Subject: Transfer cart for our panel lines

Hello,

We equip joinery works with pressing lines. Stacks of panels weighing up to 2,000 kg have to run along a straight track and pass onto the press's conveyor at its end, then come back the same way. We need a battery powered transfer cart on rails with a belt conveyor deck, twenty a year.

The stacks have flat bases 1,000 mm wide and 1,200 to 1,600 mm long, centred within 50 mm. Loaded, the cart should make 20 m/min and hand over a stack in 20 seconds. It must run four hours at 1 kW between charges; our chargers are 48 V. A spare battery comes with each cart, and the cart must be able to carry it. If the cart fails while empty, people must be able to push it clear.

The rail heads are 50 mm wide, level with the floor and 900 mm apart inside, with flange grooves 20 mm deep and 40 mm wide. The press conveyor stands 665 mm above them, give or take 10. Position cams 60 mm high and 40 mm wide lie 219 and 93 mm to one side of the track's middle, and 33 and 159 mm to the other. The aisle is 1.6 m wide, centred on the track, and the end bay takes a cart 3.1 m long. The hall's 2 t hoist must set the empty cart on its rails.

The halls are dry, but full of wood dust. The cart must stop at any emergency button, and for anything standing on the track in either direction. Our customers do their own repairs, so bearings, chain, belt and brakes must be catalogue items.

We can pay EUR 28,000 a cart. The builder is a steel fabricator whose lathe takes 1 m between centres, and there is money for two simple foundry patterns.

Regards

The designer's answer:

Heights below are above the rail heads. The drawings measure from the wheel flanges' tips, 15 mm lower.

**What a stack does at handover**

1. The worst load comes at the front edge. The full 19.6 kN crosses the front drum, up to 175 mm ahead of the front wheels when the belt has stretched. I allow 1,550 kg for the cart, centred 390 mm behind the middle of its wheelbase. A front wheel then carries 19.6 × 1,745/1,570 × (1/2 + 50/940) + 15.2 × 395/1,570/2 = 14.0 kN. The tipping moment is 19.6 × 0.175 = 3.4 kN m, against 15.2 × 1.175 = 17.9 kN m holding the cart down. I also allow for a 100 kg person on the rear edge: 0.9 kN m about the rear wheels, against 15.2 × 0.395 = 6.0 kN m.

**Where the battery can go**

2. Between the cams and the frame's underside lie 305 mm. A pack 290 mm high on 40 mm bearers and a 5 mm plate needs 335, and no hoist would reach it there. Beside the deck it would overfill the aisle. It therefore stands on a low platform behind, next to the control cabinet. Only the front end can then hand over, which suits a press at the track's end.

3. Eight sealed 6 V, 200 Ah lead-acid blocks give 9.6 kWh. Lithium cells would be lighter but dearer, and weight at the rear is useful here. The box drops into four bevelled corner angles.

**From the belt to the rails**

4. The conveyor rails stand outside the wheels. With side beams alone, each wheel would sit 155 mm off its beam and twist it. Two 150 × 100 × 5 mm main beams therefore run directly over the wheels. With the heavier side of an off-centre stack at midspan, stress is 10.9 kN × 1,570 mm / 4 / 76,500 mm³, about 56 MPa, against a yield of 235. Plate webs below stiffen them further.

5. Each wheel runs between two cheeks. An overhung wheel would bend a single plate. At the end of the play the rail bears 12 mm off the wheel's middle, and the more loaded of its two sealed 6208 bearings carries 14.0 × 73/122 = 8.4 kN, against a static rating near 19 kN. The treads are 250 mm across, and a pair measures 886 mm over the flanges, leaving 14 mm of play.

**Driving over the cams**

6. One 1 kW permanent-magnet motor drives both rear wheels. Two motors would need a second reducer, brake and controller, which the price does not favour. A high-ratio worm would resist pushing, so the reducer is helical, 46.7:1. Rated torque of 270 N m gives 2.16 kN at the treads. Rolling at 2% and accelerating at 0.3 m/s² takes 0.70 + 1.07 = 1.77 kN.

7. The reducer hangs on the far axle, outside the cam rows. Level, its motor would hang 60 mm up, with nothing to spare over a 60 mm cam, so the drive is tilted 15 degrees. A 40 mm cross shaft between gear couplings drives the near wheel. If it took the full 540 N m peak, shear at its keyways, taken as 35 mm across, would be 64 MPa.

**Moving two tonnes off the deck**

8. A slider bed at friction 0.3 would need 5.9 kN. Twelve 89 mm rollers at 136 mm pitch need about 1 kN at 5% drag. A short stack rests on eight, 250 kg each; they are rated for 400.

9. One 50:1 worm stage turns at 30 rpm, about three times the drum speed that a 20 s handover needs. A 17:36 duplex chain brings the drum to 14.2 rpm and its rated pull to 60 × 36/17/0.089 = 1.43 kN. The reducer slides in slots to tension the chain. People work beside the chain, so it runs in a steel case; a cover alone would leave it within reach through the rail channel and the reducer's window. The back plate stands on four bosses on the near beam, the cover comes off with two bolts, and a slotted sleeve reaches over the reducer's nose. The widest gap, 9 mm, lies at the sleeve's end, 88 mm from the chain.

10. Belt tension is 3.5 kN a strand. At friction 0.3 over half a turn the drum passes about 3.1 kN while its two strands add up to 7 kN. Pushing a stack forwards slackens one of them, and at worst 3.5 × (1 − 1/2.57) = 2.1 kN remains: enough for the rated 1.43 kN, though the belt may slip at the 2.9 kN peak. Two M16 screws move the front drum 60 mm back for splicing and 40 mm out for stretch.

11. The drums are 178 × 8 mm tube on 35 mm 42CrMo4 shafts, held by keyless clamps so that no weld touches a shaft. With the stack on the front drum and the drive at its peak, the more loaded bearing takes 10.6 kN down and 5 kN along the belt, 11.7 kN together, against a static rating near 15 kN. Taken to the clamp's middle, bending is 11.7 kN × 76 mm / 4,200 mm³, about 210 MPa. That leaves out the clamp's notch effect and fatigue as the shaft turns; both, with the bar's heat treatment, must be worked out before release.

**Lifting and stopping**

12. Four M20 swivel eye bolts stand either side of the empty cart's centre of mass; a rear one lifts about 5 kN. Steel sleeves fill the rail channels under them during a lift; the near rear one goes in just ahead of the chain guard and slides back. Lugs at the ends are for towing and lashing.

13. Cabinet, front, pendant and radio stops share one safety relay, which drops the contactor and applies both brakes. The travel brake gives 8 × 46.7/0.125 = 3.0 kN, so a loaded cart stops in about 0.1 m after the brake bites, if the rear wheels keep their grip on dusty rails. A pull handle on the far side releases it for pushing. A laser scanner watches each end, 73 mm up, above the cams.

14. The belt motor's cables and those to the front run through steel tubes under the frame. The front load sensors' conduits follow the conveyor rails. Bushes and grommets guard some of the cut edges; the short cable tubes and the notches in the rails' plates have none yet, and need bushes or edge trim.

**Making twenty a year**

- Frame members are sawn from stock tube; plates and panels are laser cut and some folded. Neither needs dedicated tooling.
- The two patterns go to the wheels, 80 a year, and the ductile iron bearing housings, 160 a year.
- Cheeks are bored in pairs after their box is welded, so that its two seats line up. The gear couplings take up what later welding strays.
- Drums exceed the lathe. Their hub discs are turned separately and welded in, then the crown is ground. Drum shafts are bright bar.
- Motors, reducers, bearings, rollers, couplings, chain, belt and switchgear are bought.

**Assembly and service**

1. Weld and bore the wheel boxes; weld the chassis and paint it.
2. Raise the wheel sets through the slotted cheeks and slide the housings over their bearings.
3. Fit the travel drive, then lift the cross shaft between the coupling flanges on the axles.
4. Bolt on the worm drive and conveyor frame; fit rollers and drums, and splice the belt in place.
5. Fit skirts, then the guard's back plate, sprockets, chain and guard cover; fit cabinet and wiring, and lower the battery in last.

With the far skirt off, the travel motor comes out through an opening in the web. With the battery out, a rear hatch opens on couplings, brushes and brake. The near skirt, which hides the belt motor and its brake, comes off only after the chain, both sprockets and the guard's back plate.

**Check against the brief**

- 2,000 kg: met by calculation for main beams and bearings, and for the rollers while the stack lies flat on eight; not yet shown for the drum shaft. At a step to the press fewer rollers carry it: a stiff stack resting on its ends puts half its weight, 1,000 kg, on one or two. Stronger rollers or a height adjustment must cure that; then the handover and the whole cart are to be proof loaded. The chain pulls 87 mm outside the worm housing, so its supplier must confirm the overhung load.
- Stack size: met, but with little room sideways. At 50 mm off centre a stack just reaches the edge of the 1,100 mm belt and passes the load sensors by 22 mm. Lengthwise there are 1,840 mm between drum centres.
- 20 m/min: met, 25.2 at rated motor speed.
- Handover in 20 s: met, about 13 s for the longest stack.
- 48 V and four hours at 1 kW: met; 4 of 9.6 kWh.
- Spare battery: met; 290 kg and 665 × 730 mm, carried on the belt.
- Pushing: to be tested; about 0.3 kN at 2%, plus gear drag.
- Rails and grooves: met; flanges reach 15 mm down and, with their play, take 32 of the 40 mm width.
- Conveyor height: 667 mm with new wheels, within the range; crossing a step of up to 12 mm to the press is to be tested.
- Cams: met; four roller-lever switches at the front read them, and 7 mm stays free under the couplings. Tread wear reduces this.
- Aisle: met; the chain guard reaches 746 mm from the middle, which leaves 54 on its side, and the release handle 696.
- Length: met without the touch bars, 2,780 mm with the front drum fully out; the bars must fit into the 320 mm that the bay leaves.
- 2 t hoist: 1,550 kg estimated; to be weighed.
- Dust: to be tested. Bearings are sealed and the cabinet has a gasket, but the chain guard does not seal, and some dust will reach the chain. The enclosures of motors and brakes are still to be specified, and the buyer must say whether the halls are zoned for explosive dust.
- Emergency buttons: met in the circuit; stopping distance is to be tested.
- Obstacles: missed for things lower than 73 mm, which the scanners do not see; to be tested for the rest. The scanners act through the PLC, not the safety relay, so they do not count as personnel protection. Before release, safety-rated scanners with shorter fields at the track's ends must replace them, and each end needs a touch bar for low things. All must act on a second safety relay that stops travel only, or the sight of the press would stop the belt; their room and cost are still to be worked out. The drawings still show the present scanners, with no touch bars or second safety relay. Small things lying in a cam row, where the bars must be open, would still go unseen: can the buyer accept that?
- Catalogue items: met for bearings, chain, belt and brakes.
- Lathe and patterns: met for the two patterns and for parts turned between centres, up to 500 mm long. Grinding the 1,140 mm drums needs a longer machine, still to be found.
- EUR 28,000: not costed; the whole cart, safety changes included, must be priced first. One travel motor, lead-acid blocks, stock tube and only two patterns serve it.

design.py (build123d, millimetres) builds the pieces and their assembly, and ends with product, the parts list, where each made piece names the folder of its shop programs. Its other words: bodies: what moves as one, the first standing still; joins: how the copies of a body hold; joints: a tree, each at 0 in the pose drawn; stops: copies that meet at the end of a range; loops: pins that close a linkage; couples: gears, screws, belts and cables; rolls: how it runs on the floor; cables: drawn only; order: each copy with the way it comes from, and how far; show: about six seconds of the product at work; along: threaded on before the wire is fixed; bends: pressed aside as the other moves; carries: the load of its use; yearly: how many are made in a year; spec: the ratings, loads, sizes and flows of such a product; drives: what moves each axis; tools: tool points with their payload. Part 1 of 4:

FILE: design.py
"""Battery transfer cart, 2 t, on rails of 900 gauge, with a belt conveyor deck. +x is the front, -y the drive side."""
import math

from build123d import *


# Frame
LENGTH, WIDTH = 2000, 1300
FRAME_Z, BEAM_H = 380, 100
BEAM = (50, BEAM_H, 4, 6)  # hollow section: width, height, wall, corner
MAIN_BEAM = (150, BEAM_H, 5, 10)  # over the wheel boxes
CROSS_X = (-560, -190, 190, 560)
DECK_T, DECK_LIP_X, DECK_LIP_Y = 6, 10, 5
DECK_Z = FRAME_Z + BEAM_H + DECK_T
PIPE_D, PIPE_T = 42, 3
CONDUIT_L, CONDUIT_Y = 450, -220
CONDUIT_X = [(a + b) / 2 for a, b in (CROSS_X[:2], CROSS_X[2:])]
# The empty cart is craned by four swivel eye bolts M20, either side of its centre of mass (x -390, or -150 with the pack out); the lugs in its ends tow and lash it.
# For the lift a sleeve is stood in the rail's channel, and the bolt goes through both flanges, sleeve and deck, 39 into its socket. Tightened to 115 N m (29 kN), the collar stands
# on solid steel and stays shut under a leg at 45 degrees (4.8 kN up, 175 N m). Between lifts, bolt and sleeve hang from the socket's lower end, behind the skirt, as they are drawn.
SOCKET_X, SOCKET_HOLE = (-650, 120), 30
EYE_SHANK, EYE_THREAD, EYE_COLLAR, EYE_RING = 220, 65, (40, 14), (40, 16)  # collar: diameter, height; ring: opening, thickness

# Wheels; the cart stands on its flanges, as it leaves the shop
WHEEL_X, WHEEL_Y = 785, 470
TREAD_D, FLANGE_D, WHEEL_W = 250, 280, 90
FLANGE_ROOT, FLANGE_TIP, THROAT_R, RIM_CHAMFER = 18, 13, 6, 3  # 886 across the flanges: 14 of play in the 900 gauge
HUB_D, RIM_D, WEB_T, WEB_SLOPE, WEB_FILLET = 90, 200, 36, 5, 8
AXLE_Z = FLANGE_D / 2
SEAT_D, SEAT_PRESS, COLLAR_D = 45, 0.07, 52  # collar and spacer bear on the inner ring of a sealed 6208 only
SHAFT_D, SHAFT_GAP, COUPLING_Y = 40, 3, (-324, 182)  # the cross shaft floats between two gear couplings, which take up what the wheel boxes stray
COUPLING_D, COUPLING_T, COUPLING_PCD, COUPLING_HUB, COUPLING_L, HUB_SCREW_END = 116, 12, 100, 64, 56, 8
SLEEVE_D, SLEEVE_L, COUPLING_TEETH = 86, 42, 74
WHEEL_BEARING = (40, 80, 18)  # 6208
SEAL_D, SEAL_W, SEAL_PRESS = 52, 7, 0.3  # DIN 3760
SPIGOT_D, HOUSING_D, HOUSING_T, BOSS_D, BOSS_H, HOUSING_PITCH = 100, 155, 14, 90, 22, (114, 52)
BEARING_DEPTH, RELIEF_D, RELIEF_L = 20, 70, 3
CHAMFER, SMALL_CHAMFER, CENTRE_HOLE = 1, 0.5, 5
SLIP, RING_PRESS = 0.04, 0.02  # play in a keyed hub and at a standing bearing ring; interference of a turning ring (m5, N7)
END_FLOAT = 0.5  # at each end of a wheel set, for what welding and sawing stray

# Keys to DIN 6885 A: width, height, length, depth in the shaft, depth in the hub
WHEEL_KEY = (14, 9, 63, 5.5, 3.8)
COUPLING_KEY = (12, 8, 50, 5, 3.3)
REDUCER_KEY = (12, 8, 100, 5, 3.3)
DRUM_KEY = (10, 8, 36, 5, 3.3)
WORM_KEY = (8, 7, 56, 4, 3.3)

# Wheel boxes
CLEARANCE = 50
CHEEK_L, CHEEK_T, CHEEK_GAP = 350, 12, 100
CHEEK_SLOT = WHEEL_BEARING[1] + 2  # a wheel set drops out with its bearings on
CHEEK_SEAT, SPOT_FACE_D, JIG_PITCH, JIG_Z = 11, 160, (240, 100), 90  # the face for a housing, and holes that bolt the box down for boring
WEB_Z, WEB_PLATE_T, WEB_HOLE_AT = 90, 8, (-103, 335)  # girder between the boxes
WEB_OPENING_X, WEB_OPENING_Z, WEB_OPENING_R = (-570, -190), (130, 340), 40  # with the far skirt off, hands reach the travel reducer and the motor comes out here
BOX_END_X, BOX_END_H, BOX_END_T, BOX_END_Z = 152, 175, 8, 60
LUG_X, LUG_PLATE_H = 110, 95
LUG_L, LUG_H, LUG_R, LUG_HOLE, LUG_HOLE_X, LUG_Z = 88, 84, 16, 38, 50, 331
# A laser scanner at each end looks out under panel and lip. The front one stands outside the near wheel box, its lens ahead of cheeks and switch levers, and sees 135 degrees to the near side and 90 to the far
RANGER_Z, REAR_RANGER_X, RANGER_GAP, PAD, PAD_T = 128, -1585, 2, (96, 40), 8
RANGER_BODY, RANGER_FOOT, RANGER_EAR, RANGER_LEAD_AT = 50, 76, 4, (-1090, -330)
RANGER_SCREWS = [(-32, -12), (32, -12)]  # low, so that a driver passes under the corner hanger
BOX_HALF = CHEEK_GAP / 2 + CHEEK_T
JOURNAL_D, HOUSING_BORE = WHEEL_BEARING[0] + RING_PRESS, WHEEL_BEARING[1] + SLIP
JOURNAL_END = CHEEK_GAP / 2 + BEARING_DEPTH
JOURNAL_START = JOURNAL_END - WHEEL_BEARING[2]
SHAFT_L = COUPLING_Y[1] - COUPLING_Y[0] - 2 * SHAFT_GAP

# Travel drive
GEAR_X, GEAR_STEP = (0, 96, 170, 225), 3.6
GEARBOX_W, GEARBOX_BELL, OUTPUT_D, OUTPUT_END = 110, 87, 55, 75
GEARBOX_Y, GEARBOX_TILT = 315, 15  # on the far axle, outside the lanes of the floor cams, with its motor raised over them
TRAVEL_MOTOR = (130, 240, 145, 110)  # frame, length, screw circle, pilot
BELT_MOTOR = (110, 210, 130, 95)
MOTOR_SHAFT, MOTOR_FLANGE, FLANGE_RIM = 19, 13, 2
BRAKE_D, BRAKE_L, BRAKE_PCD, BRAKE_LEVER = 105, 45, 90, (78, 20)
ARM_W, ARM_T, ARM_Z, ARM_SLOT = 50, 12, 305, 8
EYE_D, EYE_W, EYE_BORE, BUSH_SLEEVE = 70, 40, 46, (26, 16.2, 50)  # the reducer leans on its torque arm through a rubber bush
RELEASE_SLOT, RELEASE_L = 16.5, 60  # pull handle of the brake; it lifts out of the far skirt when that comes off
RELEASE_BOW, BRAKE_LEAD_TURN = 100, 45  # the pull cable bows out behind the brake, whose lead leaves upward, clear of the cross shaft

# Platform
PLATFORM_END, PLATFORM_Z, PLATFORM_T, PLATFORM_LIP, PLATFORM_R = -1725, 155, 5, 45, 5
BEARER = (40, 40, 4, 5)
SILL = (60, 40, 4, 5)
BEARER_END = -1630
BEARER_Y = (-WHEEL_Y, -160, 160, WHEEL_Y)
CORNER, CORNER_H = (63, 40, 7), 45
CORNER_PLAY, CORNER_BEVEL, CORNER_SLOPE = 5, 5, 55  # a pack that comes down 10 off its place slides home
STAY_H = 170  # from the sill up the rear cheeks
UNDER_Z = PLATFORM_Z - PLATFORM_T
POST_FACE = -LENGTH / 2 + BEARER[0]

# Skirts and panels
SKIRT_Z, SHEET_T, SHEET_R = 110, 2, 2
SKIRT_START, SEAM_X, SEAM_GAP = -958, 285, 2
SCREW_Z, HANGER_END = (140, 362), 18
HANGER, HANGER_HOLE = (30, 30, 5), 16
CORNER_HANGER, CORNER_HOLE = (40, 40, 5), 28
HANGER_X = (-940, -533, -205, SEAM_X - HANGER_HOLE, SEAM_X + HANGER_HOLE, 628)
HANGER_Y = 345
HANGER_L = SCREW_Z[1] - SCREW_Z[0] + 2 * HANGER_END
WINDOW_X, WINDOW_Z = (-512, -224), 165
LUG_WINDOW_Y, LUG_WINDOW_Z, REAR_WINDOW_Z, WINDOW_R = (382, 556), 284, 325, 8
LAMP_WINDOW, LAMP_WINDOW_Z = (78, 70), 320
NOTCH_W, NOTCH_Z = 630, 198
BRACKET_SCREWS = [(s * y, z) for y, z in ((195, 256), (142, 229), (65, 256)) for s in (-1, 1)]
PLATE, PLATE_Z, PLATE_PITCH = (64, 24, 1), 272, 44
GROMMET_D, GROMMET_Z = 60, 300
# With the pack lifted off, a hatch in the rear panel opens on the travel drive's couplings, brushes and brake
HATCH, HATCH_AT, HATCH_LAP, COVER_PITCH = (390, 174), (155, 268), 20, (410, 140)
SKIRT_Y, PANEL_X = WIDTH / 2 - SHEET_T, LENGTH / 2 - SHEET_T
SKIRT_SCREWS = [(x, z) for x in (*HANGER_X, PANEL_X - CORNER_HOLE) for z in SCREW_Z if (x, z) != (HANGER_X[-1], SCREW_Z[1])]
PANEL_SCREWS = [(s * y, z) for y in (HANGER_Y, SKIRT_Y - CORNER_HOLE) for s in (-1, 1) for z in SCREW_Z]

# Front equipment
FRONT_STOP_AT = (900, 330)  # the second emergency stop, in the far skirt
LEAD_Z, LEAD_TUBE_X = 240, 870  # the leads of this stop and the scanner pass round the wheel boxes
BRACKET_W, BRACKET_D, BRACKET_Z, BRACKET_H, BRACKET_T = 460, 145, 212, 71, 4
SWITCH_X, SWITCH_W, SWITCH_PITCH, SWITCH_SCREWS, SWITCH_GLAND = 942, 44, 126, 40, 10
SWITCH_PIVOT, SWITCH_LEVER = (-2, -72), 72
SWITCH_Y = [(k - 1.5) * SWITCH_PITCH for k in range(4)]
FRONT_BEACON_X, REAR_BEACON_AT, BEACON_SCREWS = 955, (-1067, -592), 40
FRONT_BEACON, REAR_BEACON = (70, 50, 125), (90, 50, 155)  # diameter, base, height
JUNCTION_X, JUNCTION_SCREWS, FITTING_TAP = 878, 130, 14

# Conveyor
RAIL_Y, RAIL_H, RAIL_W, RAIL_T, RAIL_R = 580, 175, 70, 6, 8
RAIL_SCREW_X, RAIL_SCREW_Y, ACCESS_D = (-700, -45, 700), 628, 18
DRUM_X, DRUM_Z, DRUM_D, DRUM_L = 920, 587, 178, 1140
DRUM_WALL = 8  # a shell is one length of seamless precision tube, EN 10305, with no weld but at its discs
CROWN, CROWN_L = 0.5, 280  # each end of a drum falls away so far (ISO 100), which centres the belt in both directions
DRUM_SHAFT, TAIL_SHAFT_L, DRIVE_SHAFT_END, SHAFT_SLOT = 35, 1320, 640, 44
DISC_T, DISC_SET, DISC_HUB, DISC_HUB_L, DISC_FILLET, WELD_GAP = 12, 12, 90, 52, 5, 0.2
LOCKING_D, LOCKING_HEADS, LOCKING_GRIP = 60, 6, 0.06  # keyless locking assemblies hold the drums, so that nothing is welded to their shafts
BELT_W, BELT_T, SPLICE_X = 1100, 6, 375
ROLLERS, ROLLER_PITCH, ROLLER_FIRST, ROLLER_D, ROLLER_T = 12, 136, -772, 89, 3.5
ROLLER_X = [ROLLER_FIRST + k * ROLLER_PITCH for k in range(ROLLERS)]
ROLLER_Z = DRUM_Z + (DRUM_D - ROLLER_D) / 2
RETURN_AT = (-57, 527)
RETURN_D = 60  # this roller carries the lower strand clear of the deck
SPINDLE_D, SPINDLE_FLATS, SPINDLE_TAP, SHIM = 20, 17, 22, (25, 2)  # a roller drops in with room to spare, which a shim then fills
TIE, TIE_AT = (40, 40, 4, 5), ((-640, 560), (20, 515), (650, 560))  # the middle one lies under the belt
RIB_X, RIB_NOTCH = -850, (34, 24)
FLANGE_UNIT_PITCH = 92  # UCF207
TAKE_UP_Y, GUIDE_GAP, GUIDE_T, GUIDE_PLAY = 617, 89, 10, 1.5  # UCT207
TAKE_UP_NOSE, TAKE_UP_WALL, NOSE_HOLE, THRUST_WASHER = 78, 13, 22, (30, 17, 3)
TAKE_UP = (-60, 40)
STOP_X, STOP_T, STOP_NOTCH = 735, 20, (24, 30)
ROD_X, ROD_L = 600, 265
CABLE_TUBE_X, CABLE_TUBE_L, CABLE_HOLE_AT, CABLE_HOLE_D = (-457, 45, 570), 65, (797, 604), 18
CORNER_TUBE, CORNER_TUBE_X, CORNER_TUBE_Y = (34, 30, 50), -905, 630  # diameter, bore, length; it holds the conduit under the drum's bearing
CORNER_TUBE_Z = DECK_Z + RAIL_T + CORNER_TUBE[0] / 2
POST, POST_H, POST_X = (56, 36, 4), 120, (-780, 995)
SENSOR_Y, SENSOR_Z, SENSOR_PITCH = 14, 86, 34
RAIL_TOP, WEB_Y = DECK_Z + RAIL_H, RAIL_Y + RAIL_T
BELT_Z = DRUM_Z + DRUM_D / 2 + BELT_T
GUIDE_L = LENGTH / 2 - STOP_X - STOP_T
LOWER_GUIDE_H = DRUM_Z - GUIDE_GAP / 2 - DECK_Z - RAIL_T
UPPER_GUIDE_H = RAIL_TOP - RAIL_T - DRUM_Z - GUIDE_GAP / 2 - GUIDE_PLAY

# Belt drive; chain and teeth to ISO 606 08B-2
WORM_X, WORM_Y, WORM_Z, WORM_RATIO, WORM_SHAFT = -370, -555, 305, 50, 28
WORM_CENTRES, WORM_BASE, WORM_FLANGE, WORM_FEET, FOOT_T = 60, 120, 102, (116, 110), 15
SHELF_W, SHELF_T, SHELF_R, SHELF_Y, SHELF_SLOT = 280, 8, 10, (-635, -450), 20
GUSSET_LEG, GUSSET_ARM = 35, 70  # the front gusset reaches round the motor, and keeps the chain from twisting the shelf
FOOT_BAR = (140, 24, 12)  # the nut of the two inner bolts, where no spanner fits
PITCH, CHAIN_ROLLER, CHAIN_ROWS, CHAIN_INSIDE, CHAIN_PLATE, CHAIN_H, LINKS = 12.7, 8.5, 13.9, 7.8, 1.5, 11.8, 124
TOOTH_W, TOOTH_SEAT, TOOTH_FLANK = 7, 4.4, 22
SPROCKET_Y = 722
DRUM_SPROCKET = dict(teeth=36, tip=151, groove=131, hub=70, length=50, bore=DRUM_SHAFT, key=DRUM_KEY)
WORM_SPROCKET = dict(teeth=17, tip=75, groove=54, hub=54, length=70, bore=WORM_SHAFT, key=WORM_KEY)
SET_SCREW_AT = -35  # from a sprocket's face, between the chain and the back of its guard
SHELF_Z = WORM_Z - WORM_BASE

# Chain guard: a case round both sprockets. Its back clears the sensor conduit, and a lifting sleeve still enters the rail ahead of it
GUARD_Y, GUARD_W, GUARD_T, GUARD_GAP, GUARD_DEPTH = 676, 184, 3, 2, 60
GUARD_BOSSES, GUARD_STAYS, GUARD_BOSS_D = ((-820, 455), (-725, 405), (-505, 455), (-405, 405)), ((-813, 532), (-470, 356)), 20
GUARD_HOLE, GUARD_SLEEVE = DRUM_SPROCKET["hub"] + 6, (68, 66, 3)  # sleeve: width inside, length, wall
GUARD_FACE = GUARD_Y + GUARD_T + GUARD_DEPTH

# Battery
BOX_L, BOX_W, BOX_H, BOX_T = 665, 730, 290, 5
BOX_HOLE, BOX_PITCH_L, BOX_PITCH_W, BOX_EYE, BOX_EYE_Z, BOX_NOTCH = 32, 178, 183, 20, 270, (44, 26)
BATTERY_AT, SPARE_AT = (-1370, 273, PLATFORM_Z), (-450, -178, BELT_Z)
CELL, CELL_GAP, POLE_AT, POLE_D, POLE_H = (322, 177, 227), 2, (125, 50), 16, 24  # 6 V 200 Ah block
PLUG, PLUG_NOSE, PLUG_AT = (80, 54, 26), 20, (12, 90)
PACK_FUSE_L = 66

# Cabinet
CAB_X, CAB_Y, CAB_L, CAB_W, CAB_H = -1410, -368, 535, 460, 198
RIM_W, GASKET_W, GASKET_T, GASKET_SQUEEZE = 22, 14, 6, 2
LID_H, LID_T, LID_CORNER_H = 18, 3, 16
CONTROL_PITCH, CONTROL_Z, CONTROL_HOLES = 72, 115, (22.5, 52.5, 22.5, 22.5, 22.5)  # IEC 60947-5-1 holes, and a 52 meter
LOCK_X, LOCK_Y, LOCK_HOLE, LOCK_PLATE = 28, -178, 22.5, (86, 28, 4)
HANDLE_L, HANDLE_T, HANDLE_HEEL, HANDLE_Z, HANDLE_UP = 68, 6, 8, 8, 40  # it swings up to turn the lock and lift the lid
HINGE_X, HINGE_OUT, HINGE_T, LID_OPEN = 160, 7, 4, 90
LEAF_SCREWS, FLAP_SCREWS = ((-22, -18), (-22, 18)), ((9, -60), (9, 60))  # above and along the pin
# Inside the cabinet, from its middle
MOUNT, MOUNT_BOLTS, PILLAR_D, PILLAR_H = (490, 410, 5), (450, 350), 20, 6
DIN_L, DIN_SCREWS, DIN_Y, STRIP_X = 380, 350, 125, 185
BREAKER_X, BELT_FUSE_X, CONTROL_FUSE_X, SAFETY_X, PLC_X, RADIO_X, CONVERTER_X = 105, 66, 45, 22, -42, -130, -188
STOP_WAYS = 20  # where the front stop's lead lands on the terminal strip
CONTROLLER_AT, CONTROLLER_SCREWS = ((75, -120), (75, -5)), (130, 70)
CONTACTOR_AT, FUSE_AT, DEVICE_SCREWS = (-70, -120), (-170, -120), 70
BOARD, BOARD_AT, BOARD_SCREWS, BOARD_LIFT = (150, 90, 1.6), (-115, -10), (140, 80), 10
BOARD_HOLE, PLUG_ROW, SUPPLY_X, KEY_X, STOP_PLUG_X, INPUT_X, RELAY_X = 3.2, 38, -55, -55, -35, 17.5, (-20, 5, 30, 55)  # plugs on the relay board
GLAND_HOLE, AERIAL_AT, AERIAL_HOLE, AERIAL_L, AERIAL_STUD = 20.5, (-30, 171), 12.5, 85, 10
GLANDS = {"near rear": (-150, 171), "near front": (-150, 137), "beacon": (-110, 110), "front stop": (54, 171), "belt brake": (88, 154), "trunk": (122, 171), "belt motor": (122, 137),
          "travel brake": (156, 171), "travel motor": (156, 137), "plus": (156, 103), "far rear": (190, 171), "far front": (190, 137), "minus": (190, 103), "scanner": (RANGER_LEAD_AT[1] - CAB_Y, 103)}
RIM_Z = PLATFORM_Z + CAB_H
LID_TOP = RIM_Z + GASKET_T - GASKET_SQUEEZE + LID_H
HINGE_Y, HINGE_Z = CAB_Y + CAB_W / 2 + HINGE_OUT, RIM_Z + (GASKET_T - GASKET_SQUEEZE) / 2
MOUNT_Z = PLATFORM_Z + SHEET_T + PILLAR_H + MOUNT[2]

# ISO 273 clearance holes, coarse pitches, and heads and nuts of the standard screws
CLEAR = {3: 3.4, 4: 4.5, 5: 5.5, 6: 6.6, 8: 9, 10: 11, 12: 13.5, 16: 17.5, 20: 22}
COARSE = {3: 0.5, 4: 0.7, 5: 0.8, 6: 1, 8: 1.25, 10: 1.5, 12: 1.75, 16: 2, 20: 2.5}
HEX = {8: (13, 5.3), 10: (16, 6.4), 12: (18, 7.5), 16: (24, 10)}
CAP = {3: (5.5, 2.5), 4: (7, 3), 5: (8.5, 4), 6: (10, 5), 8: (13, 6), 10: (16, 8)}
BUTTON = {4: (7.6, 2.2, 2.5), 5: (9.5, 2.75, 3)}
CLINCH = {4: (7.9, 5.4), 5: (8.7, 6.4)}  # a self-clinching nut's body, and its hole
LOCK_NUT = {8: (6.8, 9.2), 10: (8.4, 11.4), 12: (10.8, 14.4), 16: (14.8, 19.6)}

FRONT, REAR, FAR, NEAR, UP, DOWN = (1, 0, 0), (-1, 0, 0), (0, 1, 0), (0, -1, 0), (0, 0, 1), (0, 0, -1)
SIDES = (-1, 1)
OUT = {-1: NEAR, 1: FAR}
END = {-1: REAR, 1: FRONT}
LOW = (Align.CENTER, Align.CENTER, Align.MIN)
HIGH = (Align.CENTER, Align.CENTER, Align.MAX)
CUT = Mode.SUBTRACT


# Places and patterns

def at(x, y, z, way=UP, across=None):
    """A place whose z points that way; lying down, its y is up."""
    across = across or (FRONT if way[2] else Vector(UP).cross(Vector(way)))
    return Plane((x, y, z), across, way).location


def grid(dx, dy):
    return [(i * dx / 2, j * dy / 2) for i in SIDES for j in SIDES]


def pair(dx, dy=0):
    return [(s * dx / 2, s * dy / 2) for s in SIDES]


def circle_of(count, diameter, start=45):
    return [(diameter / 2 * math.cos(a), diameter / 2 * math.sin(a)) for a in (math.radians(start + 360 * k / count) for k in range(count))]


def shifted(centre, points):
    return [(centre[0] + x, centre[1] + y) for x, y in points]


# Features, added to the piece or sketch that is being built

def disc(d, z0, z1, places=((0, 0),), mode=Mode.ADD):
    with Locations(*[(x, y, min(z0, z1)) for x, y in places]):
        Cylinder(d / 2, abs(z1 - z0), align=LOW, mode=mode)


def peg(d, depth, places, mode=Mode.ADD):
    """Cylinders that reach from each place against its z."""
    with Locations(*places):
        Cylinder(d / 2, depth, align=HIGH, mode=mode)


def block(x0, x1, y0, y1, z0, z1, mode=Mode.ADD):
    with Locations((min(x0, x1), min(y0, y1), min(z0, z1))):
        Box(abs(x1 - x0), abs(y1 - y0), abs(z1 - z0), align=Align.MIN, mode=mode)


def panel(x0, x1, y0, y1, radius=0, mode=Mode.ADD):
    with Locations(((x0 + x1) / 2, (y0 + y1) / 2)):
        if radius:
            RectangleRounded(abs(x1 - x0), abs(y1 - y0), radius, mode=mode)
        else:
            Rectangle(abs(x1 - x0), abs(y1 - y0), mode=mode)


def holes(d, places):
    with Locations(*places):
        Circle(d / 2, mode=CUT)


def outline(*points):
    """A half section about z, from (radius, z)."""
    with BuildSketch(Plane.XZ) as half:
        with BuildLine():
            Polyline(*points, close=True)
        make_face()
    return half.sketch


def folded(plane, path, t, r):
    """The section of a sheet whose outer face follows the path, with square folds to the left."""
    ways = [(Vector(b) - Vector(a)).normalized() for a, b in zip(path, path[1:])]
    left = [Vector(-w.Y, w.X) * t for w in ways]
    inner = [Vector(p) + sum(left[max(k - 1, 0):k + 1], Vector()) for k, p in enumerate(path)]
    with BuildSketch(plane) as section:
        with BuildLine():
            FilletPolyline(*path, radius=r + t)
            FilletPolyline(*inner, radius=r)
            Line(path[0], inner[0])
            Line(path[-1], inner[-1])
        make_face()
    return section.sketch


def box_section(w, h, wall, corner):
    with BuildSketch() as section:
        RectangleRounded(w, h, corner)
        RectangleRounded(w - 2 * wall, h - 2 * wall, corner - wall, mode=CUT)
    return section.sketch


def angle_section(w, h, wall):
    with BuildSketch() as section:
        Rectangle(w, wall, align=Align.MIN)
        Rectangle(wall, h, align=Align.MIN)
    return section.sketch


def key_seat(d, key, z):
    """The floor of a keyway on the +x side of a shaft."""
    with BuildSketch(Plane.YZ.offset(d / 2 - key[3])) as seat:
        with Locations((0, z)):
            SlotOverall(key[2], key[0], rotation=90)
    return seat.sketch


def hub_keyway(d, key, z0, z1):
    block(0, d / 2 + key[4], -key[0] / 2, key[0] / 2, z0, z1, CUT)


def lead_in(d, z, way, size=CHAMFER):
    """The chamfer at the mouth of a bore that opens that way along z."""
    revolve(outline((0, z), (d / 2 + size, z), (d / 2, z - way * size), (0, z - way * size)), Axis.Z, mode=CUT)


# Lengths of stock

def box_tube(section, length):
    with BuildPart() as p:
        extrude(box_section(*section), length)
    return p.part


def ring(d, bore, length):
    with BuildPart() as p:
        with BuildSketch():
            Circle(d / 2)
            Circle(bore / 2, mode=CUT)
        extrude(amount=length)
    return p.part


def flat_bar(length, width, t):
    with BuildPart() as p:
        with BuildSketch():
            Rectangle(length, width, align=(Align.CENTER, Align.MIN))
        extrude(amount=t)
    return p.part


# Frame

SIDE_BEAM_L, END_BEAM_L = LENGTH - BEAM[0], WIDTH - BEAM[0]
MAIN_BEAM_L, CROSS_L = LENGTH - 2 * BEAM[0], 2 * WHEEL_Y - MAIN_BEAM[0]
OUTRIGGER_L = WIDTH / 2 - BEAM[0] - WHEEL_Y - MAIN_BEAM[0] / 2
DECK_HOLES = [(x, s * RAIL_SCREW_Y) for s in SIDES for x in RAIL_SCREW_X]
SOCKETS = [(x, s * END_BEAM_L / 2) for s in SIDES for x in SOCKET_X]


def beam_taps(side):
    """The threads of the rail screws run through the deck and on through the side beam's wall."""
    return [(END_BEAM_L / 2 - RAIL_SCREW_Y, BEAM_H / 2, SIDE_BEAM_L / 2 - side * x) for x in RAIL_SCREW_X]


def beam_sockets(side):
    return [(0, BEAM_H / 2, SIDE_BEAM_L / 2 - side * x) for x in SOCKET_X]


def mitred_beam(length, side=None):
    with BuildPart() as p:
        extrude(Plane.XY.offset(-BEAM[0]) * box_section(*BEAM), length + 2 * BEAM[0])
        split(bisect_by=Plane((0, 0, 0), z_dir=(-1, 0, 1)))
        split(bisect_by=Plane((0, 0, length), z_dir=(-1, 0, -1)))
        if side:
            peg(10, BEAM[2], [at(*spot, FAR) for spot in beam_taps(side)], CUT)
            peg(SOCKET_HOLE, BEAM_H, [at(*spot, FAR) for spot in beam_sockets(side)], CUT)
    return p.part


def make_near_beam():
    return mitred_beam(SIDE_BEAM_L, -1)


def make_far_beam():
    return mitred_beam(SIDE_BEAM_L, 1)


def make_lifting_socket():
    with BuildPart() as p:
        disc(SOCKET_HOLE - WELD_GAP, 0, BEAM_H)
        chamfer(p.edges().group_by(Axis.Z)[-1], SMALL_CHAMFER)
        disc(20, 0, BEAM_H, mode=CUT)
    return p.part


LIFTING_SLEEVE = (EYE_COLLAR[0], CLEAR[20], RAIL_H - 2 * RAIL_T - END_FLOAT)  # it fills the rail's channel


def make_lifting_sleeve():
    return ring(*LIFTING_SLEEVE)


def make_end_beam():
    return mitred_beam(END_BEAM_L)


def make_main_beam():
    return box_tube(MAIN_BEAM, MAIN_BEAM_L)


def make_cross_member():
    return box_tube(BEAM, CROSS_L)


def make_outrigger():
    return box_tube(BEAM, OUTRIGGER_L)


def make_conduit():
    return ring(PIPE_D, PIPE_D - 2 * PIPE_T, CONDUIT_L)


def make_deck():
    with BuildPart() as p:
        with BuildSketch():
            RectangleRounded(LENGTH + 2 * DECK_LIP_X, WIDTH + 2 * DECK_LIP_Y, DECK_T)
            holes(10, DECK_HOLES)
            holes(CLEAR[20], SOCKETS)
        extrude(amount=DECK_T)
    return p.part


HOUSING_HOLES, JIG_HOLES = grid(*HOUSING_PITCH), shifted((0, JIG_Z), grid(*JIG_PITCH))


def cheek_outline(seat):
    with BuildSketch() as s:
        panel(-CHEEK_L / 2, CHEEK_L / 2, CLEARANCE - AXLE_Z, FRAME_Z - AXLE_Z)
        Circle(seat / 2, mode=CUT)
        panel(-CHEEK_SLOT / 2, CHEEK_SLOT / 2, CLEARANCE - AXLE_Z, 0, mode=CUT)
        holes(CLEAR[8], JIG_HOLES)
    return s.sketch


def make_cheek():
    with BuildPart() as p:
        extrude(cheek_outline(SPIGOT_D), CHEEK_T)
        disc(10, 0, CHEEK_T, HOUSING_HOLES, CUT)
        disc(SPOT_FACE_D, CHEEK_SEAT, CHEEK_T, mode=CUT)
        lead_in(SPIGOT_D, CHEEK_SEAT, 1)
    return p.part


def make_main_web():
    with BuildPart() as p:
        with BuildSketch():
            panel(CHEEK_L / 2 - WHEEL_X, WHEEL_X - CHEEK_L / 2, WEB_Z, FRAME_Z)
            panel(*WEB_OPENING_X, *WEB_OPENING_Z, WEB_OPENING_R, CUT)
            holes(GROMMET_D, [WEB_HOLE_AT])
        extrude(amount=WEB_PLATE_T)
    return p.part


def make_sensor_pad():
    with BuildPart() as p:
        with BuildSketch():
            Rectangle(*PAD)
            holes(4, RANGER_SCREWS)
        extrude(amount=PAD_T)
    return p.part


def make_box_end():
    return flat_bar(CHEEK_GAP, BOX_END_H, BOX_END_T)


def make_lug_plate():
    return flat_bar(CHEEK_GAP, LUG_PLATE_H, CHEEK_T)


def make_lifting_lug():
    with BuildPart() as p:
        with BuildSketch() as s:
            Rectangle(LUG_L, LUG_H, align=(Align.MIN, Align.CENTER))
            fillet(s.vertices().group_by(Axis.X)[-1], LUG_R)
            holes(LUG_HOLE, [(LUG_HOLE_X, 0)])
        extrude(amount=CHEEK_T)
    return p.part


ARM_REACH = Vector(CROSS_X[0] + WHEEL_X, ARM_Z - AXLE_Z)  # from the axle to the bush


def make_torque_arm():
    """Its slot points at the axle: it takes up what the welding strays, and the torque bears on its flanks."""
    with BuildPart() as p:
        with BuildSketch():
            panel(-ARM_W / 2, ARM_W / 2, 0, FRAME_Z - ARM_Z)
            Circle(ARM_W / 2)
            SlotCenterToCenter(ARM_SLOT, CLEAR[16], rotation=math.degrees(math.atan2(ARM_REACH.Y, ARM_REACH.X)), mode=CUT)
        extrude(amount=ARM_T)
    return p.part


SHELF_FRONT, SHELF_BACK, SHELF_H = SHELF_Y[0] - WORM_Y, SHELF_Y[1] - WORM_Y, FRAME_Z - SHELF_Z + SHELF_T


def shelf_slots():
    """The reducer slides in these to tension the chain."""
    with BuildSketch() as s:
        with Locations(*grid(*WORM_FEET)):
            SlotCenterToCenter(SHELF_SLOT, CLEAR[10])
    return s.sketch


def make_reducer_shelf():
    with BuildPart() as p:
        extrude(folded(Plane.YZ, [(SHELF_FRONT, 0), (SHELF_BACK, 0), (SHELF_BACK, SHELF_H)], SHELF_T, SHELF_R), SHELF_W / 2, both=True)
        extrude(shelf_slots(), SHELF_T, mode=CUT)
    return p.part


def make_foot_bar():
    with BuildPart() as p:
        with BuildSketch():
            Rectangle(*FOOT_BAR[:2])
            holes(10, pair(WORM_FEET[0]))
        extrude(amount=FOOT_BAR[2])
    return p.part


def make_shelf_gusset():
    with BuildPart() as p:
        with BuildSketch() as s:
            panel(SHELF_FRONT, SHELF_BACK - SHELF_T, 0, FRAME_Z - SHELF_Z)
            chamfer(s.vertices().group_by(Axis.Y)[0].sort_by(Axis.X)[-1], 2 * SHELF_R)
        extrude(amount=SHELF_T)
    return p.part


def make_front_gusset():
    """The motor's flange passes under its arm."""
    with BuildPart() as p:
        add(make_shelf_gusset())
        with BuildSketch():
            panel(SHELF_FRONT - 2 * SHELF_R, SHELF_BACK - SHELF_T - GUSSET_LEG, -2 * SHELF_R, FRAME_Z - SHELF_Z - GUSSET_ARM, SHELF_R)
        extrude(amount=SHELF_T, mode=CUT)
    return p.part


# Platform

SIDE_BEARER_L, BEARER_L = POST_FACE - BEARER_END, POST_FACE - SILL[0] - BEARER_END
SILL_L, CORNER_POST_L = WIDTH - 2 * BEARER[0], FRAME_Z - UNDER_Z
PLATFORM_L, STAY_L = -LENGTH / 2 - PLATFORM_END, PANEL_X - WHEEL_X - CHEEK_L / 2
CABINET_BOLTS = shifted((CAB_X, CAB_Y), grid(*MOUNT_BOLTS))
REAR_BEACON_HOLES = shifted(REAR_BEACON_AT, pair(BEACON_SCREWS))


def on_platform(points):
    return shifted((LENGTH / 2, 0), points)


def make_platform():
    path = [(0, PLATFORM_T), (-PLATFORM_L, PLATFORM_T), (-PLATFORM_L, PLATFORM_T - PLATFORM_LIP)]
    with BuildPart() as p:
        extrude(folded(Plane.XZ, path, PLATFORM_T, PLATFORM_R), WIDTH / 2, both=True)
        disc(CLEAR[8], 0, PLATFORM_T, on_platform(CABINET_BOLTS), CUT)
        disc(CLEAR[5], 0, PLATFORM_T, on_platform(REAR_BEACON_HOLES), CUT)
        disc(GLAND_HOLE, 0, PLATFORM_T, on_platform([RANGER_LEAD_AT]), CUT)
    return p.part


def make_side_bearer():
    return box_tube(BEARER, SIDE_BEARER_L)


def make_bearer():
    return box_tube(BEARER, BEARER_L)


def make_sill():
    return box_tube(SILL, SILL_L)


def make_platform_stay():
    return flat_bar(STAY_L, STAY_H, CHEEK_T)


def make_corner_post():
    return box_tube(BEARER, CORNER_POST_L)


CORNER_RISE = CORNER_BEVEL * math.tan(math.radians(CORNER_SLOPE))


def make_battery_corner():
    """Bevelled inside at both ends, so that it fits either way up: a lead-in above, and a groove for the weld below."""
    wall, reach = CORNER[2], CORNER[0] + CORNER[2]
    with BuildPart() as p:
        extrude(angle_section(*CORNER), CORNER_H)
        for end, inward in ((0, CORNER_RISE), (CORNER_H, -CORNER_RISE)):
            for z, heel in ((end, wall - CORNER_BEVEL), (end + inward, wall)):
                with BuildSketch(Plane.XY.offset(z)):
                    panel(heel, reach, heel, reach)
            loft(mode=CUT)
    return p.part


# Skirts and panels

HANGER_HOLES = [((HANGER_HOLE, 0, z), NEAR) for z in (HANGER_END, HANGER_L - HANGER_END)]
CORNER_HANGER_HOLES = [hole for z in (HANGER_END, HANGER_L - HANGER_END) for hole in (((CORNER_HOLE, 0, z), NEAR), ((0, CORNER_HOLE, z), REAR))]


def tapped_angle(section, length, d, taps):
    with BuildPart() as p:
        extrude(angle_section(*section), length)
        peg(d, section[2], [at(*spot, way) for spot, way in taps], CUT)
    return p.part


def make_hanger():
    return tapped_angle(HANGER, HANGER_L, 5, HANGER_HOLES)


def make_corner_hanger():
    return tapped_angle(CORNER_HANGER, HANGER_L, 5, CORNER_HANGER_HOLES)


def skirt(x0, x1, window=False, release=False, stop=False):
    with BuildPart() as p:
        with BuildSketch():
            panel(x0, x1, SKIRT_Z, FRAME_Z)
            holes(CLEAR[5], [(x, z) for x, z in SKIRT_SCREWS if x0 < x < x1])
            if window:
                panel(*WINDOW_X, WINDOW_Z, FRAME_Z, mode=CUT)
            if release:
                SlotCenterPoint((WEB_HOLE_AT[0], FRAME_Z), WEB_HOLE_AT, RELEASE_SLOT, mode=CUT)
            if stop:
                holes(CONTROL_HOLES[2], [FRONT_STOP_AT])
        extrude(amount=SHEET_T)
    return p.part


def make_drive_skirt():
    return skirt(SKIRT_START, SEAM_X - SEAM_GAP / 2, window=True)


def make_far_skirt():  # as the drive side, with the brake's handle in place of the window
    return skirt(SKIRT_START, SEAM_X - SEAM_GAP / 2, release=True)


def make_front_skirt():
    return skirt(SEAM_X + SEAM_GAP / 2, PANEL_X)


def make_far_front_skirt():  # as on the drive side, with a hole for the stop button
    return skirt(SEAM_X + SEAM_GAP / 2, PANEL_X, stop=True)


PLATE_SCREWS = shifted((0, PLATE_Z), pair(PLATE_PITCH))


def make_front_panel():
    with BuildPart() as p:
        with BuildSketch():
            panel(-WIDTH / 2, WIDTH / 2, SKIRT_Z, FRAME_Z)
            for s in SIDES:
                panel(s * LUG_WINDOW_Y[0], s * LUG_WINDOW_Y[1], LUG_WINDOW_Z, FRAME_Z + WINDOW_R, WINDOW_R, CUT)
            panel(-NOTCH_W / 2, NOTCH_W / 2, SKIRT_Z - WINDOW_R, NOTCH_Z, WINDOW_R, CUT)
            with Locations((0, LAMP_WINDOW_Z)):
                RectangleRounded(*LAMP_WINDOW, WINDOW_R, mode=CUT)
            holes(CLEAR[5], PANEL_SCREWS)
            holes(CLEAR[4], BRACKET_SCREWS + PLATE_SCREWS)
        extrude(amount=SHEET_T)
    return p.part


COVER_SCREWS = shifted(HATCH_AT, grid(*COVER_PITCH))


def make_rear_panel():
    with BuildPart() as p:
        with BuildSketch():
            panel(-SILL_L / 2, SILL_L / 2, UNDER_Z, FRAME_Z)
            for s in SIDES:
                panel(s * LUG_WINDOW_Y[0], s * LUG_WINDOW_Y[1], REAR_WINDOW_Z, FRAME_Z, mode=CUT)
            holes(GROMMET_D, [(CONDUIT_Y, GROMMET_Z)])
            with Locations(HATCH_AT):
                RectangleRounded(*HATCH, HATCH_LAP, mode=CUT)
            holes(CLINCH[5][1], COVER_SCREWS)
        extrude(amount=SHEET_T)
    return p.part


def make_hatch_cover():
    with BuildPart() as p:
        with BuildSketch():
            RectangleRounded(HATCH[0] + 2 * HATCH_LAP, HATCH[1] + 2 * HATCH_LAP, WINDOW_R)
            holes(CLEAR[5], grid(*COVER_PITCH))
        extrude(amount=SHEET_T)
    return p.part


def make_alarm_plate():
    with BuildPart() as p:
        with BuildSketch():
            RectangleRounded(*PLATE[:2], SHEET_R)
            holes(CLEAR[4], pair(PLATE_PITCH))
        extrude(amount=PLATE[2])
    return p.part


# Holes in the bracket's shelf, as x and y of the cart
SWITCH_HOLES = [hole for y in SWITCH_Y for hole in shifted((SWITCH_X, y), pair(SWITCH_SCREWS))]
UNDER_HOLES = shifted((FRONT_BEACON_X, 0), pair(BEACON_SCREWS)) + shifted((JUNCTION_X, 0), pair(0, JUNCTION_SCREWS))
SHELF_HOLES = [(CLEAR[5], spot) for spot in SWITCH_HOLES + UNDER_HOLES] + [(CLEAR[12], (SWITCH_X, y)) for y in SWITCH_Y]
BRACKET_TAPS = shifted((0, -BRACKET_Z), BRACKET_SCREWS + PLATE_SCREWS)


def make_switch_bracket():
    with BuildPart() as p:
        extrude(folded(Plane.YZ, [(0, BRACKET_D), (0, 0), (BRACKET_H, 0)], BRACKET_T, BRACKET_T), BRACKET_W / 2, both=True)
        disc(4, 0, BRACKET_T, BRACKET_TAPS, CUT)
        for d, (x, y) in SHELF_HOLES:
            peg(d, BRACKET_T, [at(y, 0, PANEL_X - x, NEAR)], CUT)
    return p.part


# Running gear

WHEEL_RECESS = [(HUB_D / 2, WHEEL_W / 2), (HUB_D / 2 + WEB_SLOPE, WEB_T / 2), (RIM_D / 2 - WEB_SLOPE, WEB_T / 2), (RIM_D / 2, WHEEL_W / 2)]
WHEEL_RIM = [(TREAD_D / 2 - RIM_CHAMFER, WHEEL_W / 2), (TREAD_D / 2, WHEEL_W / 2 - RIM_CHAMFER), (TREAD_D / 2, FLANGE_ROOT - WHEEL_W / 2),
             (FLANGE_D / 2, FLANGE_TIP - WHEEL_W / 2), (FLANGE_D / 2, RIM_CHAMFER - WHEEL_W / 2), (FLANGE_D / 2 - RIM_CHAMFER, -WHEEL_W / 2)]


def wheel_section(recess, rim, throat=None):
    """Half of the solid wheel, with the same recess in both faces."""
    face = recess[0][1]
    with BuildSketch(Plane.XZ) as half:
        Polygon((0, -face), *[(r, -z) for r, z in recess], *reversed(rim), *reversed(recess), (0, face), align=None)
        fillet(half.vertices().filter_by(lambda v: abs(abs(v.Y) - WEB_T / 2) < 0.01), WEB_FILLET)
        if throat:
            fillet(half.vertices().sort_by_distance((*rim[2], 0))[0], throat)
    return half.sketch


def make_wheel():
    with BuildPart() as p:
        revolve(wheel_section(WHEEL_RECESS, WHEEL_RIM, THROAT_R), Axis.Z)
        disc(SEAT_D, -WHEEL_W / 2, WHEEL_W / 2, mode=CUT)
        for s in SIDES:
            lead_in(SEAT_D, s * WHEEL_W / 2, s)
        hub_keyway(SEAT_D, WHEEL_KEY, -WHEEL_W / 2, WHEEL_W / 2)
    return p.part


def axle_steps(tail):
    """The outline (radius, z) of an axle from its outer end to its collar, and from the collar to its inner end; a driven one runs on without a shoulder."""
    journal, collar, seat, shaft, c = JOURNAL_D / 2, COLLAR_D / 2, (SEAT_D + SEAT_PRESS) / 2, (SHAFT_D - SLIP) / 2, CHAMFER
    outer = [(journal - c, JOURNAL_END), (journal, JOURNAL_END - c), (journal, JOURNAL_START), (collar, JOURNAL_START)]
    inner = [(collar, WHEEL_W / 2), (seat, WHEEL_W / 2), (seat, 2 * c - WHEEL_W / 2), (seat - c, c - WHEEL_W / 2), (journal, c - WHEEL_W / 2)]
    if tail:
        return outer, inner + [(journal, -JOURNAL_END), (shaft, -JOURNAL_END - c), (shaft, c - tail), (shaft - c, -tail)]
    return outer, inner + [(journal, c - JOURNAL_END), (journal - c, -JOURNAL_END)]


DRIVE_TAIL, REDUCER_TAIL = (WHEEL_Y - abs(y) for y in COUPLING_Y)
DRIVE_AXLE = (DRIVE_TAIL, [(COUPLING_KEY, COUPLING_L / 2 - DRIVE_TAIL)])
REDUCER_AXLE = (REDUCER_TAIL, [(COUPLING_KEY, COUPLING_L / 2 - REDUCER_TAIL), (REDUCER_KEY, GEARBOX_Y - WHEEL_Y)])


def axle(tail=None, keyways=()):
    outer, inner = axle_steps(tail)
    with BuildPart() as p:
        end, cone = inner[-1][1], CENTRE_HOLE / 2
        revolve(outline((0, JOURNAL_END - cone), (cone, JOURNAL_END), *outer, *inner, (cone, end), (0, end + cone)), Axis.Z)
        extrude(key_seat(SEAT_D, WHEEL_KEY, 0), WHEEL_KEY[1], mode=CUT)
        for key, z in keyways:
            extrude(key_seat(SHAFT_D, key, z), key[1], mode=CUT)
    return p.part


def make_drive_axle():
    return axle(*DRIVE_AXLE)


def make_reducer_axle():
    return axle(*REDUCER_AXLE)


def make_front_axle():
    return axle()


def bush(d, bore, length):
    with BuildPart() as p:
        disc(d, 0, length)
        disc(bore, 0, length, mode=CUT)
        chamfer(p.edges().filter_by(GeomType.CIRCLE), SMALL_CHAMFER)
    return p.part


WHEEL_SPACER = (COLLAR_D, WHEEL_BEARING[0] + 0.2, JOURNAL_START - WHEEL_W / 2)


def make_wheel_spacer():
    return bush(*WHEEL_SPACER)


HOUSING_SHOULDER = BEARING_DEPTH + END_FLOAT - CHEEK_SEAT


def make_bearing_housing():
    spigot, c = (SPIGOT_D - SLIP) / 2, CHAMFER
    with BuildPart() as p:
        revolve(outline((0, -CHEEK_SEAT), (spigot - c, -CHEEK_SEAT), (spigot, c - CHEEK_SEAT), (spigot, 0), (HOUSING_D / 2, 0), (HOUSING_D / 2, HOUSING_T - c), (HOUSING_D / 2 - c, HOUSING_T),
                        (BOSS_D / 2, HOUSING_T), (BOSS_D / 2, BOSS_H - c), (BOSS_D / 2 - c, BOSS_H), (0, BOSS_H)), Axis.Z)
        disc(HOUSING_BORE, -CHEEK_SEAT, HOUSING_SHOULDER, mode=CUT)
        disc(RELIEF_D, HOUSING_SHOULDER, HOUSING_SHOULDER + RELIEF_L, mode=CUT)
        disc(SEAL_D, -CHEEK_SEAT, BOSS_H, mode=CUT)
        lead_in(HOUSING_BORE, -CHEEK_SEAT, -1)
        lead_in(SEAL_D, BOSS_H, 1)
        disc(CLEAR[10], 0, HOUSING_T, HOUSING_HOLES, CUT)
    return p.part


def centre_hole(z, way):
    """A drilled hole in the end of a shaft that faces that way along z."""
    r, floor = CENTRE_HOLE / 2, z - way * CENTRE_HOLE
    revolve(outline((0, z), (r, z), (r, floor), (0, floor - way * 0.3 * CENTRE_HOLE)), Axis.Z, mode=CUT)


def keyed_shaft(d, z0, z1, keyways=(), centres=False):
    with BuildPart() as p:
        disc(d, z0, z1)
        chamfer(p.edges().filter_by(GeomType.CIRCLE), SMALL_CHAMFER)
        for key, z in keyways:
            extrude(key_seat(d, key, z), key[1], mode=CUT)
        if centres:
            centre_hole(z0, -1)
            centre_hole(z1, 1)
    return p.part


CROSS_KEYWAYS = [(COUPLING_KEY, s * (SHAFT_L - COUPLING_L) / 2) for s in SIDES]


def make_cross_shaft():
    return keyed_shaft(SHAFT_D - SLIP, -SHAFT_L / 2, SHAFT_L / 2, CROSS_KEYWAYS)


# Conveyor

SPINDLE_AT = [(x, ROLLER_Z) for x in ROLLER_X] + [RETURN_AT]
FLANGE_BOLTS = shifted((-DRUM_X, DRUM_Z), grid(FLANGE_UNIT_PITCH, FLANGE_UNIT_PITCH))
WEB_HOLES = [(CLEAR[10], (x, z - DECK_Z)) for x, z in SPINDLE_AT] + [(CLEAR[12], (x, z - DECK_Z)) for x, z in FLANGE_BOLTS]
FLANGE_HOLES = ([(CLEAR[10], (x, 0, RAIL_SCREW_Y - RAIL_Y), NEAR) for x in RAIL_SCREW_X]
                + [(ACCESS_D, (x, RAIL_H, RAIL_SCREW_Y - RAIL_Y), FAR) for x in RAIL_SCREW_X]  # for the driver
                + [(CLEAR[20], (x, z, END_BEAM_L / 2 - RAIL_Y), way) for x in SOCKET_X for z, way in ((0, NEAR), (RAIL_H, FAR))]  # for the eye bolts
                + [(CABLE_HOLE_D, (CABLE_HOLE_AT[0], RAIL_H, CABLE_HOLE_AT[1] - RAIL_Y), FAR)])


def shaft_slots(hand=1):
    """The drum shafts slide into these from the ends of the rail."""
    with BuildSketch() as s:
        for inner, end in ((-DRUM_X, -LENGTH / 2), (DRUM_X + TAKE_UP[0], LENGTH / 2)):
            SlotCenterPoint((hand * end, DRUM_Z - DECK_Z), (hand * inner, DRUM_Z - DECK_Z), SHAFT_SLOT)
    return s.sketch


def rail(mirrored):
    with BuildPart() as p:
        extrude(folded(Plane.YZ, [(0, RAIL_W), (0, 0), (RAIL_H, 0), (RAIL_H, RAIL_W)], RAIL_T, RAIL_R), LENGTH / 2, both=True)
        extrude(shaft_slots(), RAIL_T, mode=CUT)
        for d, spot in WEB_HOLES:
            disc(d, 0, RAIL_T, [spot], CUT)
        for d, spot, way in FLANGE_HOLES:
            peg(d, RAIL_T, [at(*spot, way)], CUT)
        if mirrored:
            mirror(about=Plane.YZ, mode=Mode.REPLACE)
    return p.part


def make_near_rail():
    return rail(False)


def make_far_rail():
    return rail(True)


TIE_L = 2 * RAIL_Y - WELD_GAP


def make_rail_tie():
    return box_tube(TIE, TIE_L)


def make_lower_guide():
    return flat_bar(GUIDE_L, LOWER_GUIDE_H, GUIDE_T)

def make_upper_guide():
    return flat_bar(GUIDE_L, UPPER_GUIDE_H, GUIDE_T)


def channel_plate(notch):
    """A plate across the rail's channel, about the take-up's axis."""
    web, bottom, top = WEB_Y - TAKE_UP_Y, DECK_Z + RAIL_T - DRUM_Z, RAIL_TOP - RAIL_T - DRUM_Z
    with BuildSketch() as s:
        panel(web, WIDTH / 2 - TAKE_UP_Y, bottom, top)
        chamfer(s.vertices().group_by(Axis.Y)[-1].sort_by(Axis.X)[0], RAIL_R)
        panel(web, web + notch[0], bottom, bottom + notch[1], mode=CUT)  # way for the sensor lead
    return s.sketch


def make_stop_plate():
    with BuildPart() as p:
        extrude(channel_plate(STOP_NOTCH), STOP_T)
        disc(16, 0, STOP_T, mode=CUT)
    return p.part


def make_rail_rib():
    with BuildPart() as p:
        extrude(channel_plate(RIB_NOTCH), RAIL_T)
    return p.part


NOSE_BUSH = (NOSE_HOLE - 0.4, 16.4, TAKE_UP_WALL + END_FLOAT)  # the nuts of the take-up screw lock on it, and the unit's nose stays free


def make_nose_bush():
    return bush(*NOSE_BUSH)


def make_cable_tube():
    return ring(PIPE_D, PIPE_D - 2 * PIPE_T, CABLE_TUBE_L)


def make_corner_tube():
    return ring(*CORNER_TUBE)


def post_holes(height):
    return [((SENSOR_Y, 0, height + s * SENSOR_PITCH / 2), NEAR) for s in SIDES]


def make_sensor_post():
    return tapped_angle(POST, POST_H, 4, post_holes(SENSOR_Z))


def make_left_sensor_post():
    return tapped_angle(POST, POST_H, 4, post_holes(POST_H - SENSOR_Z))


DRUM_FACE = [(DRUM_D / 2 - CROWN, -DRUM_L / 2), (DRUM_D / 2, CROWN_L - DRUM_L / 2), (DRUM_D / 2, DRUM_L / 2 - CROWN_L), (DRUM_D / 2 - CROWN, DRUM_L / 2)]
DRUM_BORE = DRUM_D - 2 * DRUM_WALL
DISC_D = DRUM_BORE - WELD_GAP


def make_drum_shell():
    with BuildPart() as p:
        revolve(outline((DRUM_BORE / 2, -DRUM_L / 2), *DRUM_FACE, (DRUM_BORE / 2, DRUM_L / 2)), Axis.Z)
    return p.part


DISC_OUTSIDE = [(DISC_HUB / 2 - CHAMFER, 0), (DISC_HUB / 2, -CHAMFER), (DISC_HUB / 2, -DISC_SET), (DISC_D / 2, -DISC_SET)]
DISC_INSIDE = [(DISC_HUB / 2 - CHAMFER, -DISC_HUB_L), (DISC_HUB / 2, CHAMFER - DISC_HUB_L), (DISC_HUB / 2, -DISC_SET - DISC_T), (DISC_D / 2, -DISC_SET - DISC_T)]


def make_drum_disc():
    with BuildPart() as p:
        with BuildSketch(Plane.XZ) as half:
            Polygon((0, -DISC_HUB_L), *DISC_INSIDE, *reversed(DISC_OUTSIDE), (0, 0), align=None)
            fillet([half.vertices().sort_by_distance((*side[2], 0))[0] for side in (DISC_INSIDE, DISC_OUTSIDE)], DISC_FILLET)
        revolve(axis=Axis.Z)
        disc(LOCKING_D, -DISC_HUB_L, 0, mode=CUT)
        lead_in(LOCKING_D, 0, 1)
    return p.part


DRIVE_KEYWAYS = [(DRUM_KEY, SPROCKET_Y - DRUM_SPROCKET["length"] / 2)]


def make_drive_drum_shaft():
    return keyed_shaft(DRUM_SHAFT - SLIP, -DRIVE_SHAFT_END, SPROCKET_Y, DRIVE_KEYWAYS, centres=True)


def make_tail_drum_shaft():
    return keyed_shaft(DRUM_SHAFT - SLIP, -TAIL_SHAFT_L / 2, TAIL_SHAFT_L / 2, centres=True)


def pitch_radius(teeth):
    return PITCH / 2 / math.sin(math.pi / teeth)


def gap_corners(teeth, seat, reach):
    """One flank of the tooth gap on +x: where it leaves the roller seat, and a point that far along it."""
    a = math.radians(TOOTH_FLANK)
    x, y = pitch_radius(teeth) - seat * math.sin(a), seat * math.cos(a)
    return (x, y), (x + reach * math.cos(a), y + reach * math.sin(a))


def sprocket(teeth, tip, groove, hub, length, bore, key):
    (x0, y0), (x1, y1) = gap_corners(teeth, TOOTH_SEAT, PITCH / 2)
    c, rows = CHAMFER, []
    for z in (0, -CHAIN_ROWS):
        rows += [(groove / 2, z), (tip / 2 - c, z), (tip / 2, z - c), (tip / 2, z - TOOTH_W + c), (tip / 2 - c, z - TOOTH_W), (groove / 2, z - TOOTH_W)]
    with BuildSketch() as gap:
        with BuildLine():
            ThreePointArc((x0, y0), (pitch_radius(teeth) - TOOTH_SEAT, 0), (x0, -y0))
            Polyline((x0, -y0), (x1, -y1), (x1, y1), (x0, y0))
        make_face()
    with BuildPart() as p:
        revolve(outline((0, 0), *rows[1:-1], (hub / 2, -CHAIN_ROWS - TOOTH_W), (hub / 2, c - length), (hub / 2 - c, -length), (0, -length)), Axis.Z)
        with BuildSketch():
            with PolarLocations(0, teeth):
                add(gap.sketch)
        extrude(amount=-CHAIN_ROWS - TOOTH_W, mode=CUT)
        disc(bore, -length, 0, mode=CUT)
        lead_in(bore, -length, -1)
        hub_keyway(bore, key, -length, 0)
        peg(8, hub / 2, [at(hub / 2, 0, SET_SCREW_AT, FRONT)], CUT)
    return p.part


def make_drum_sprocket():
    return sprocket(**DRUM_SPROCKET)


def make_worm_sprocket():
    return sprocket(**WORM_SPROCKET)


# Chain guard

def guard_slot(width, mode=Mode.ADD):
    SlotCenterPoint((Vector(-DRUM_X, DRUM_Z) + (WORM_X, WORM_Z)) / 2, (-DRUM_X, DRUM_Z), width, mode=mode)


def nose_slot(wall=0, mode=Mode.ADD):
    """Room for the worm reducer's nose and its sprocket's hub, which slide to tension the chain."""
    with Locations((WORM_X, WORM_Z)):
        SlotCenterToCenter(SHELF_SLOT, GUARD_SLEEVE[0] + 2 * wall, mode=mode)


def make_guard_boss():
    return ring(GUARD_BOSS_D, 8, GUARD_Y - WIDTH / 2)


def make_guard_stay():
    return ring(GUARD_BOSS_D, 8, GUARD_DEPTH)


def make_guard_back():
    with BuildPart() as p:
        with BuildSketch():
            guard_slot(GUARD_W - 2 * (SHEET_T + GUARD_GAP))
            holes(CLEAR[8], GUARD_BOSSES)
            holes(GUARD_HOLE, [(-DRUM_X, DRUM_Z)])
            nose_slot(mode=CUT)
        extrude(amount=GUARD_T)
    return p.part


def make_guard_sleeve():
    with BuildPart() as p:
        with BuildSketch():
            nose_slot(GUARD_SLEEVE[2])
            nose_slot(mode=CUT)
        extrude(amount=GUARD_SLEEVE[1])
    return p.part


def make_guard_rim():
    with BuildPart() as p:
        with BuildSketch():
            guard_slot(GUARD_W)
            guard_slot(GUARD_W - 2 * SHEET_T, CUT)
        extrude(amount=GUARD_FACE - GUARD_Y)
    return p.part


def make_guard_cover():
    with BuildPart() as p:
        with BuildSketch():
            guard_slot(GUARD_W)
            holes(CLEAR[8], GUARD_STAYS)
        extrude(amount=SHEET_T)
    return p.part


# Battery box

def make_battery_floor():
    with BuildPart() as p:
        with BuildSketch():
            Rectangle(BOX_L - 2 * BOX_T, BOX_W - 2 * BOX_T)
        extrude(amount=BOX_T)
    return p.part


def make_battery_side():
    with BuildPart() as p:
        with BuildSketch():
            panel(-BOX_L / 2, BOX_L / 2, 0, BOX_H)
            panel(-BOX_NOTCH[0] / 2, BOX_NOTCH[0] / 2, BOX_H - BOX_NOTCH[1], BOX_H + BOX_T, BOX_T, CUT)
            holes(BOX_HOLE, [(k * BOX_PITCH_L, BOX_H / 2) for k in (-1, 0, 1)])
            holes(BOX_EYE, [(s * BOX_PITCH_L, BOX_EYE_Z) for s in SIDES])
        extrude(amount=BOX_T)
    return p.part


def make_battery_end():
    with BuildPart() as p:
        with BuildSketch():
            panel(BOX_T - BOX_W / 2, BOX_W / 2 - BOX_T, 0, BOX_H)
            holes(BOX_HOLE, [(k * BOX_PITCH_W, BOX_H / 2) for k in (-1, 0, 1)])
        extrude(amount=BOX_T)
    return p.part


# Cabinet

WALL_H = CAB_H - SHEET_T
CONTROL_X = [(k - 2) * CONTROL_PITCH for k in range(5)]
DIN_AT = [((-40, DIN_Y), FRONT), ((STRIP_X, 0), FAR)]
DIN_HOLES = [hole for spot, way in DIN_AT for hole in shifted(spot, pair(DIN_SCREWS * way[0], DIN_SCREWS * way[1]))]
CONTROLLER_HOLES = [hole for spot in CONTROLLER_AT for hole in shifted(spot, grid(*CONTROLLER_SCREWS))]
DEVICE_HOLES = [hole for spot in (CONTACTOR_AT, FUSE_AT) for hole in shifted(spot, pair(DEVICE_SCREWS))]
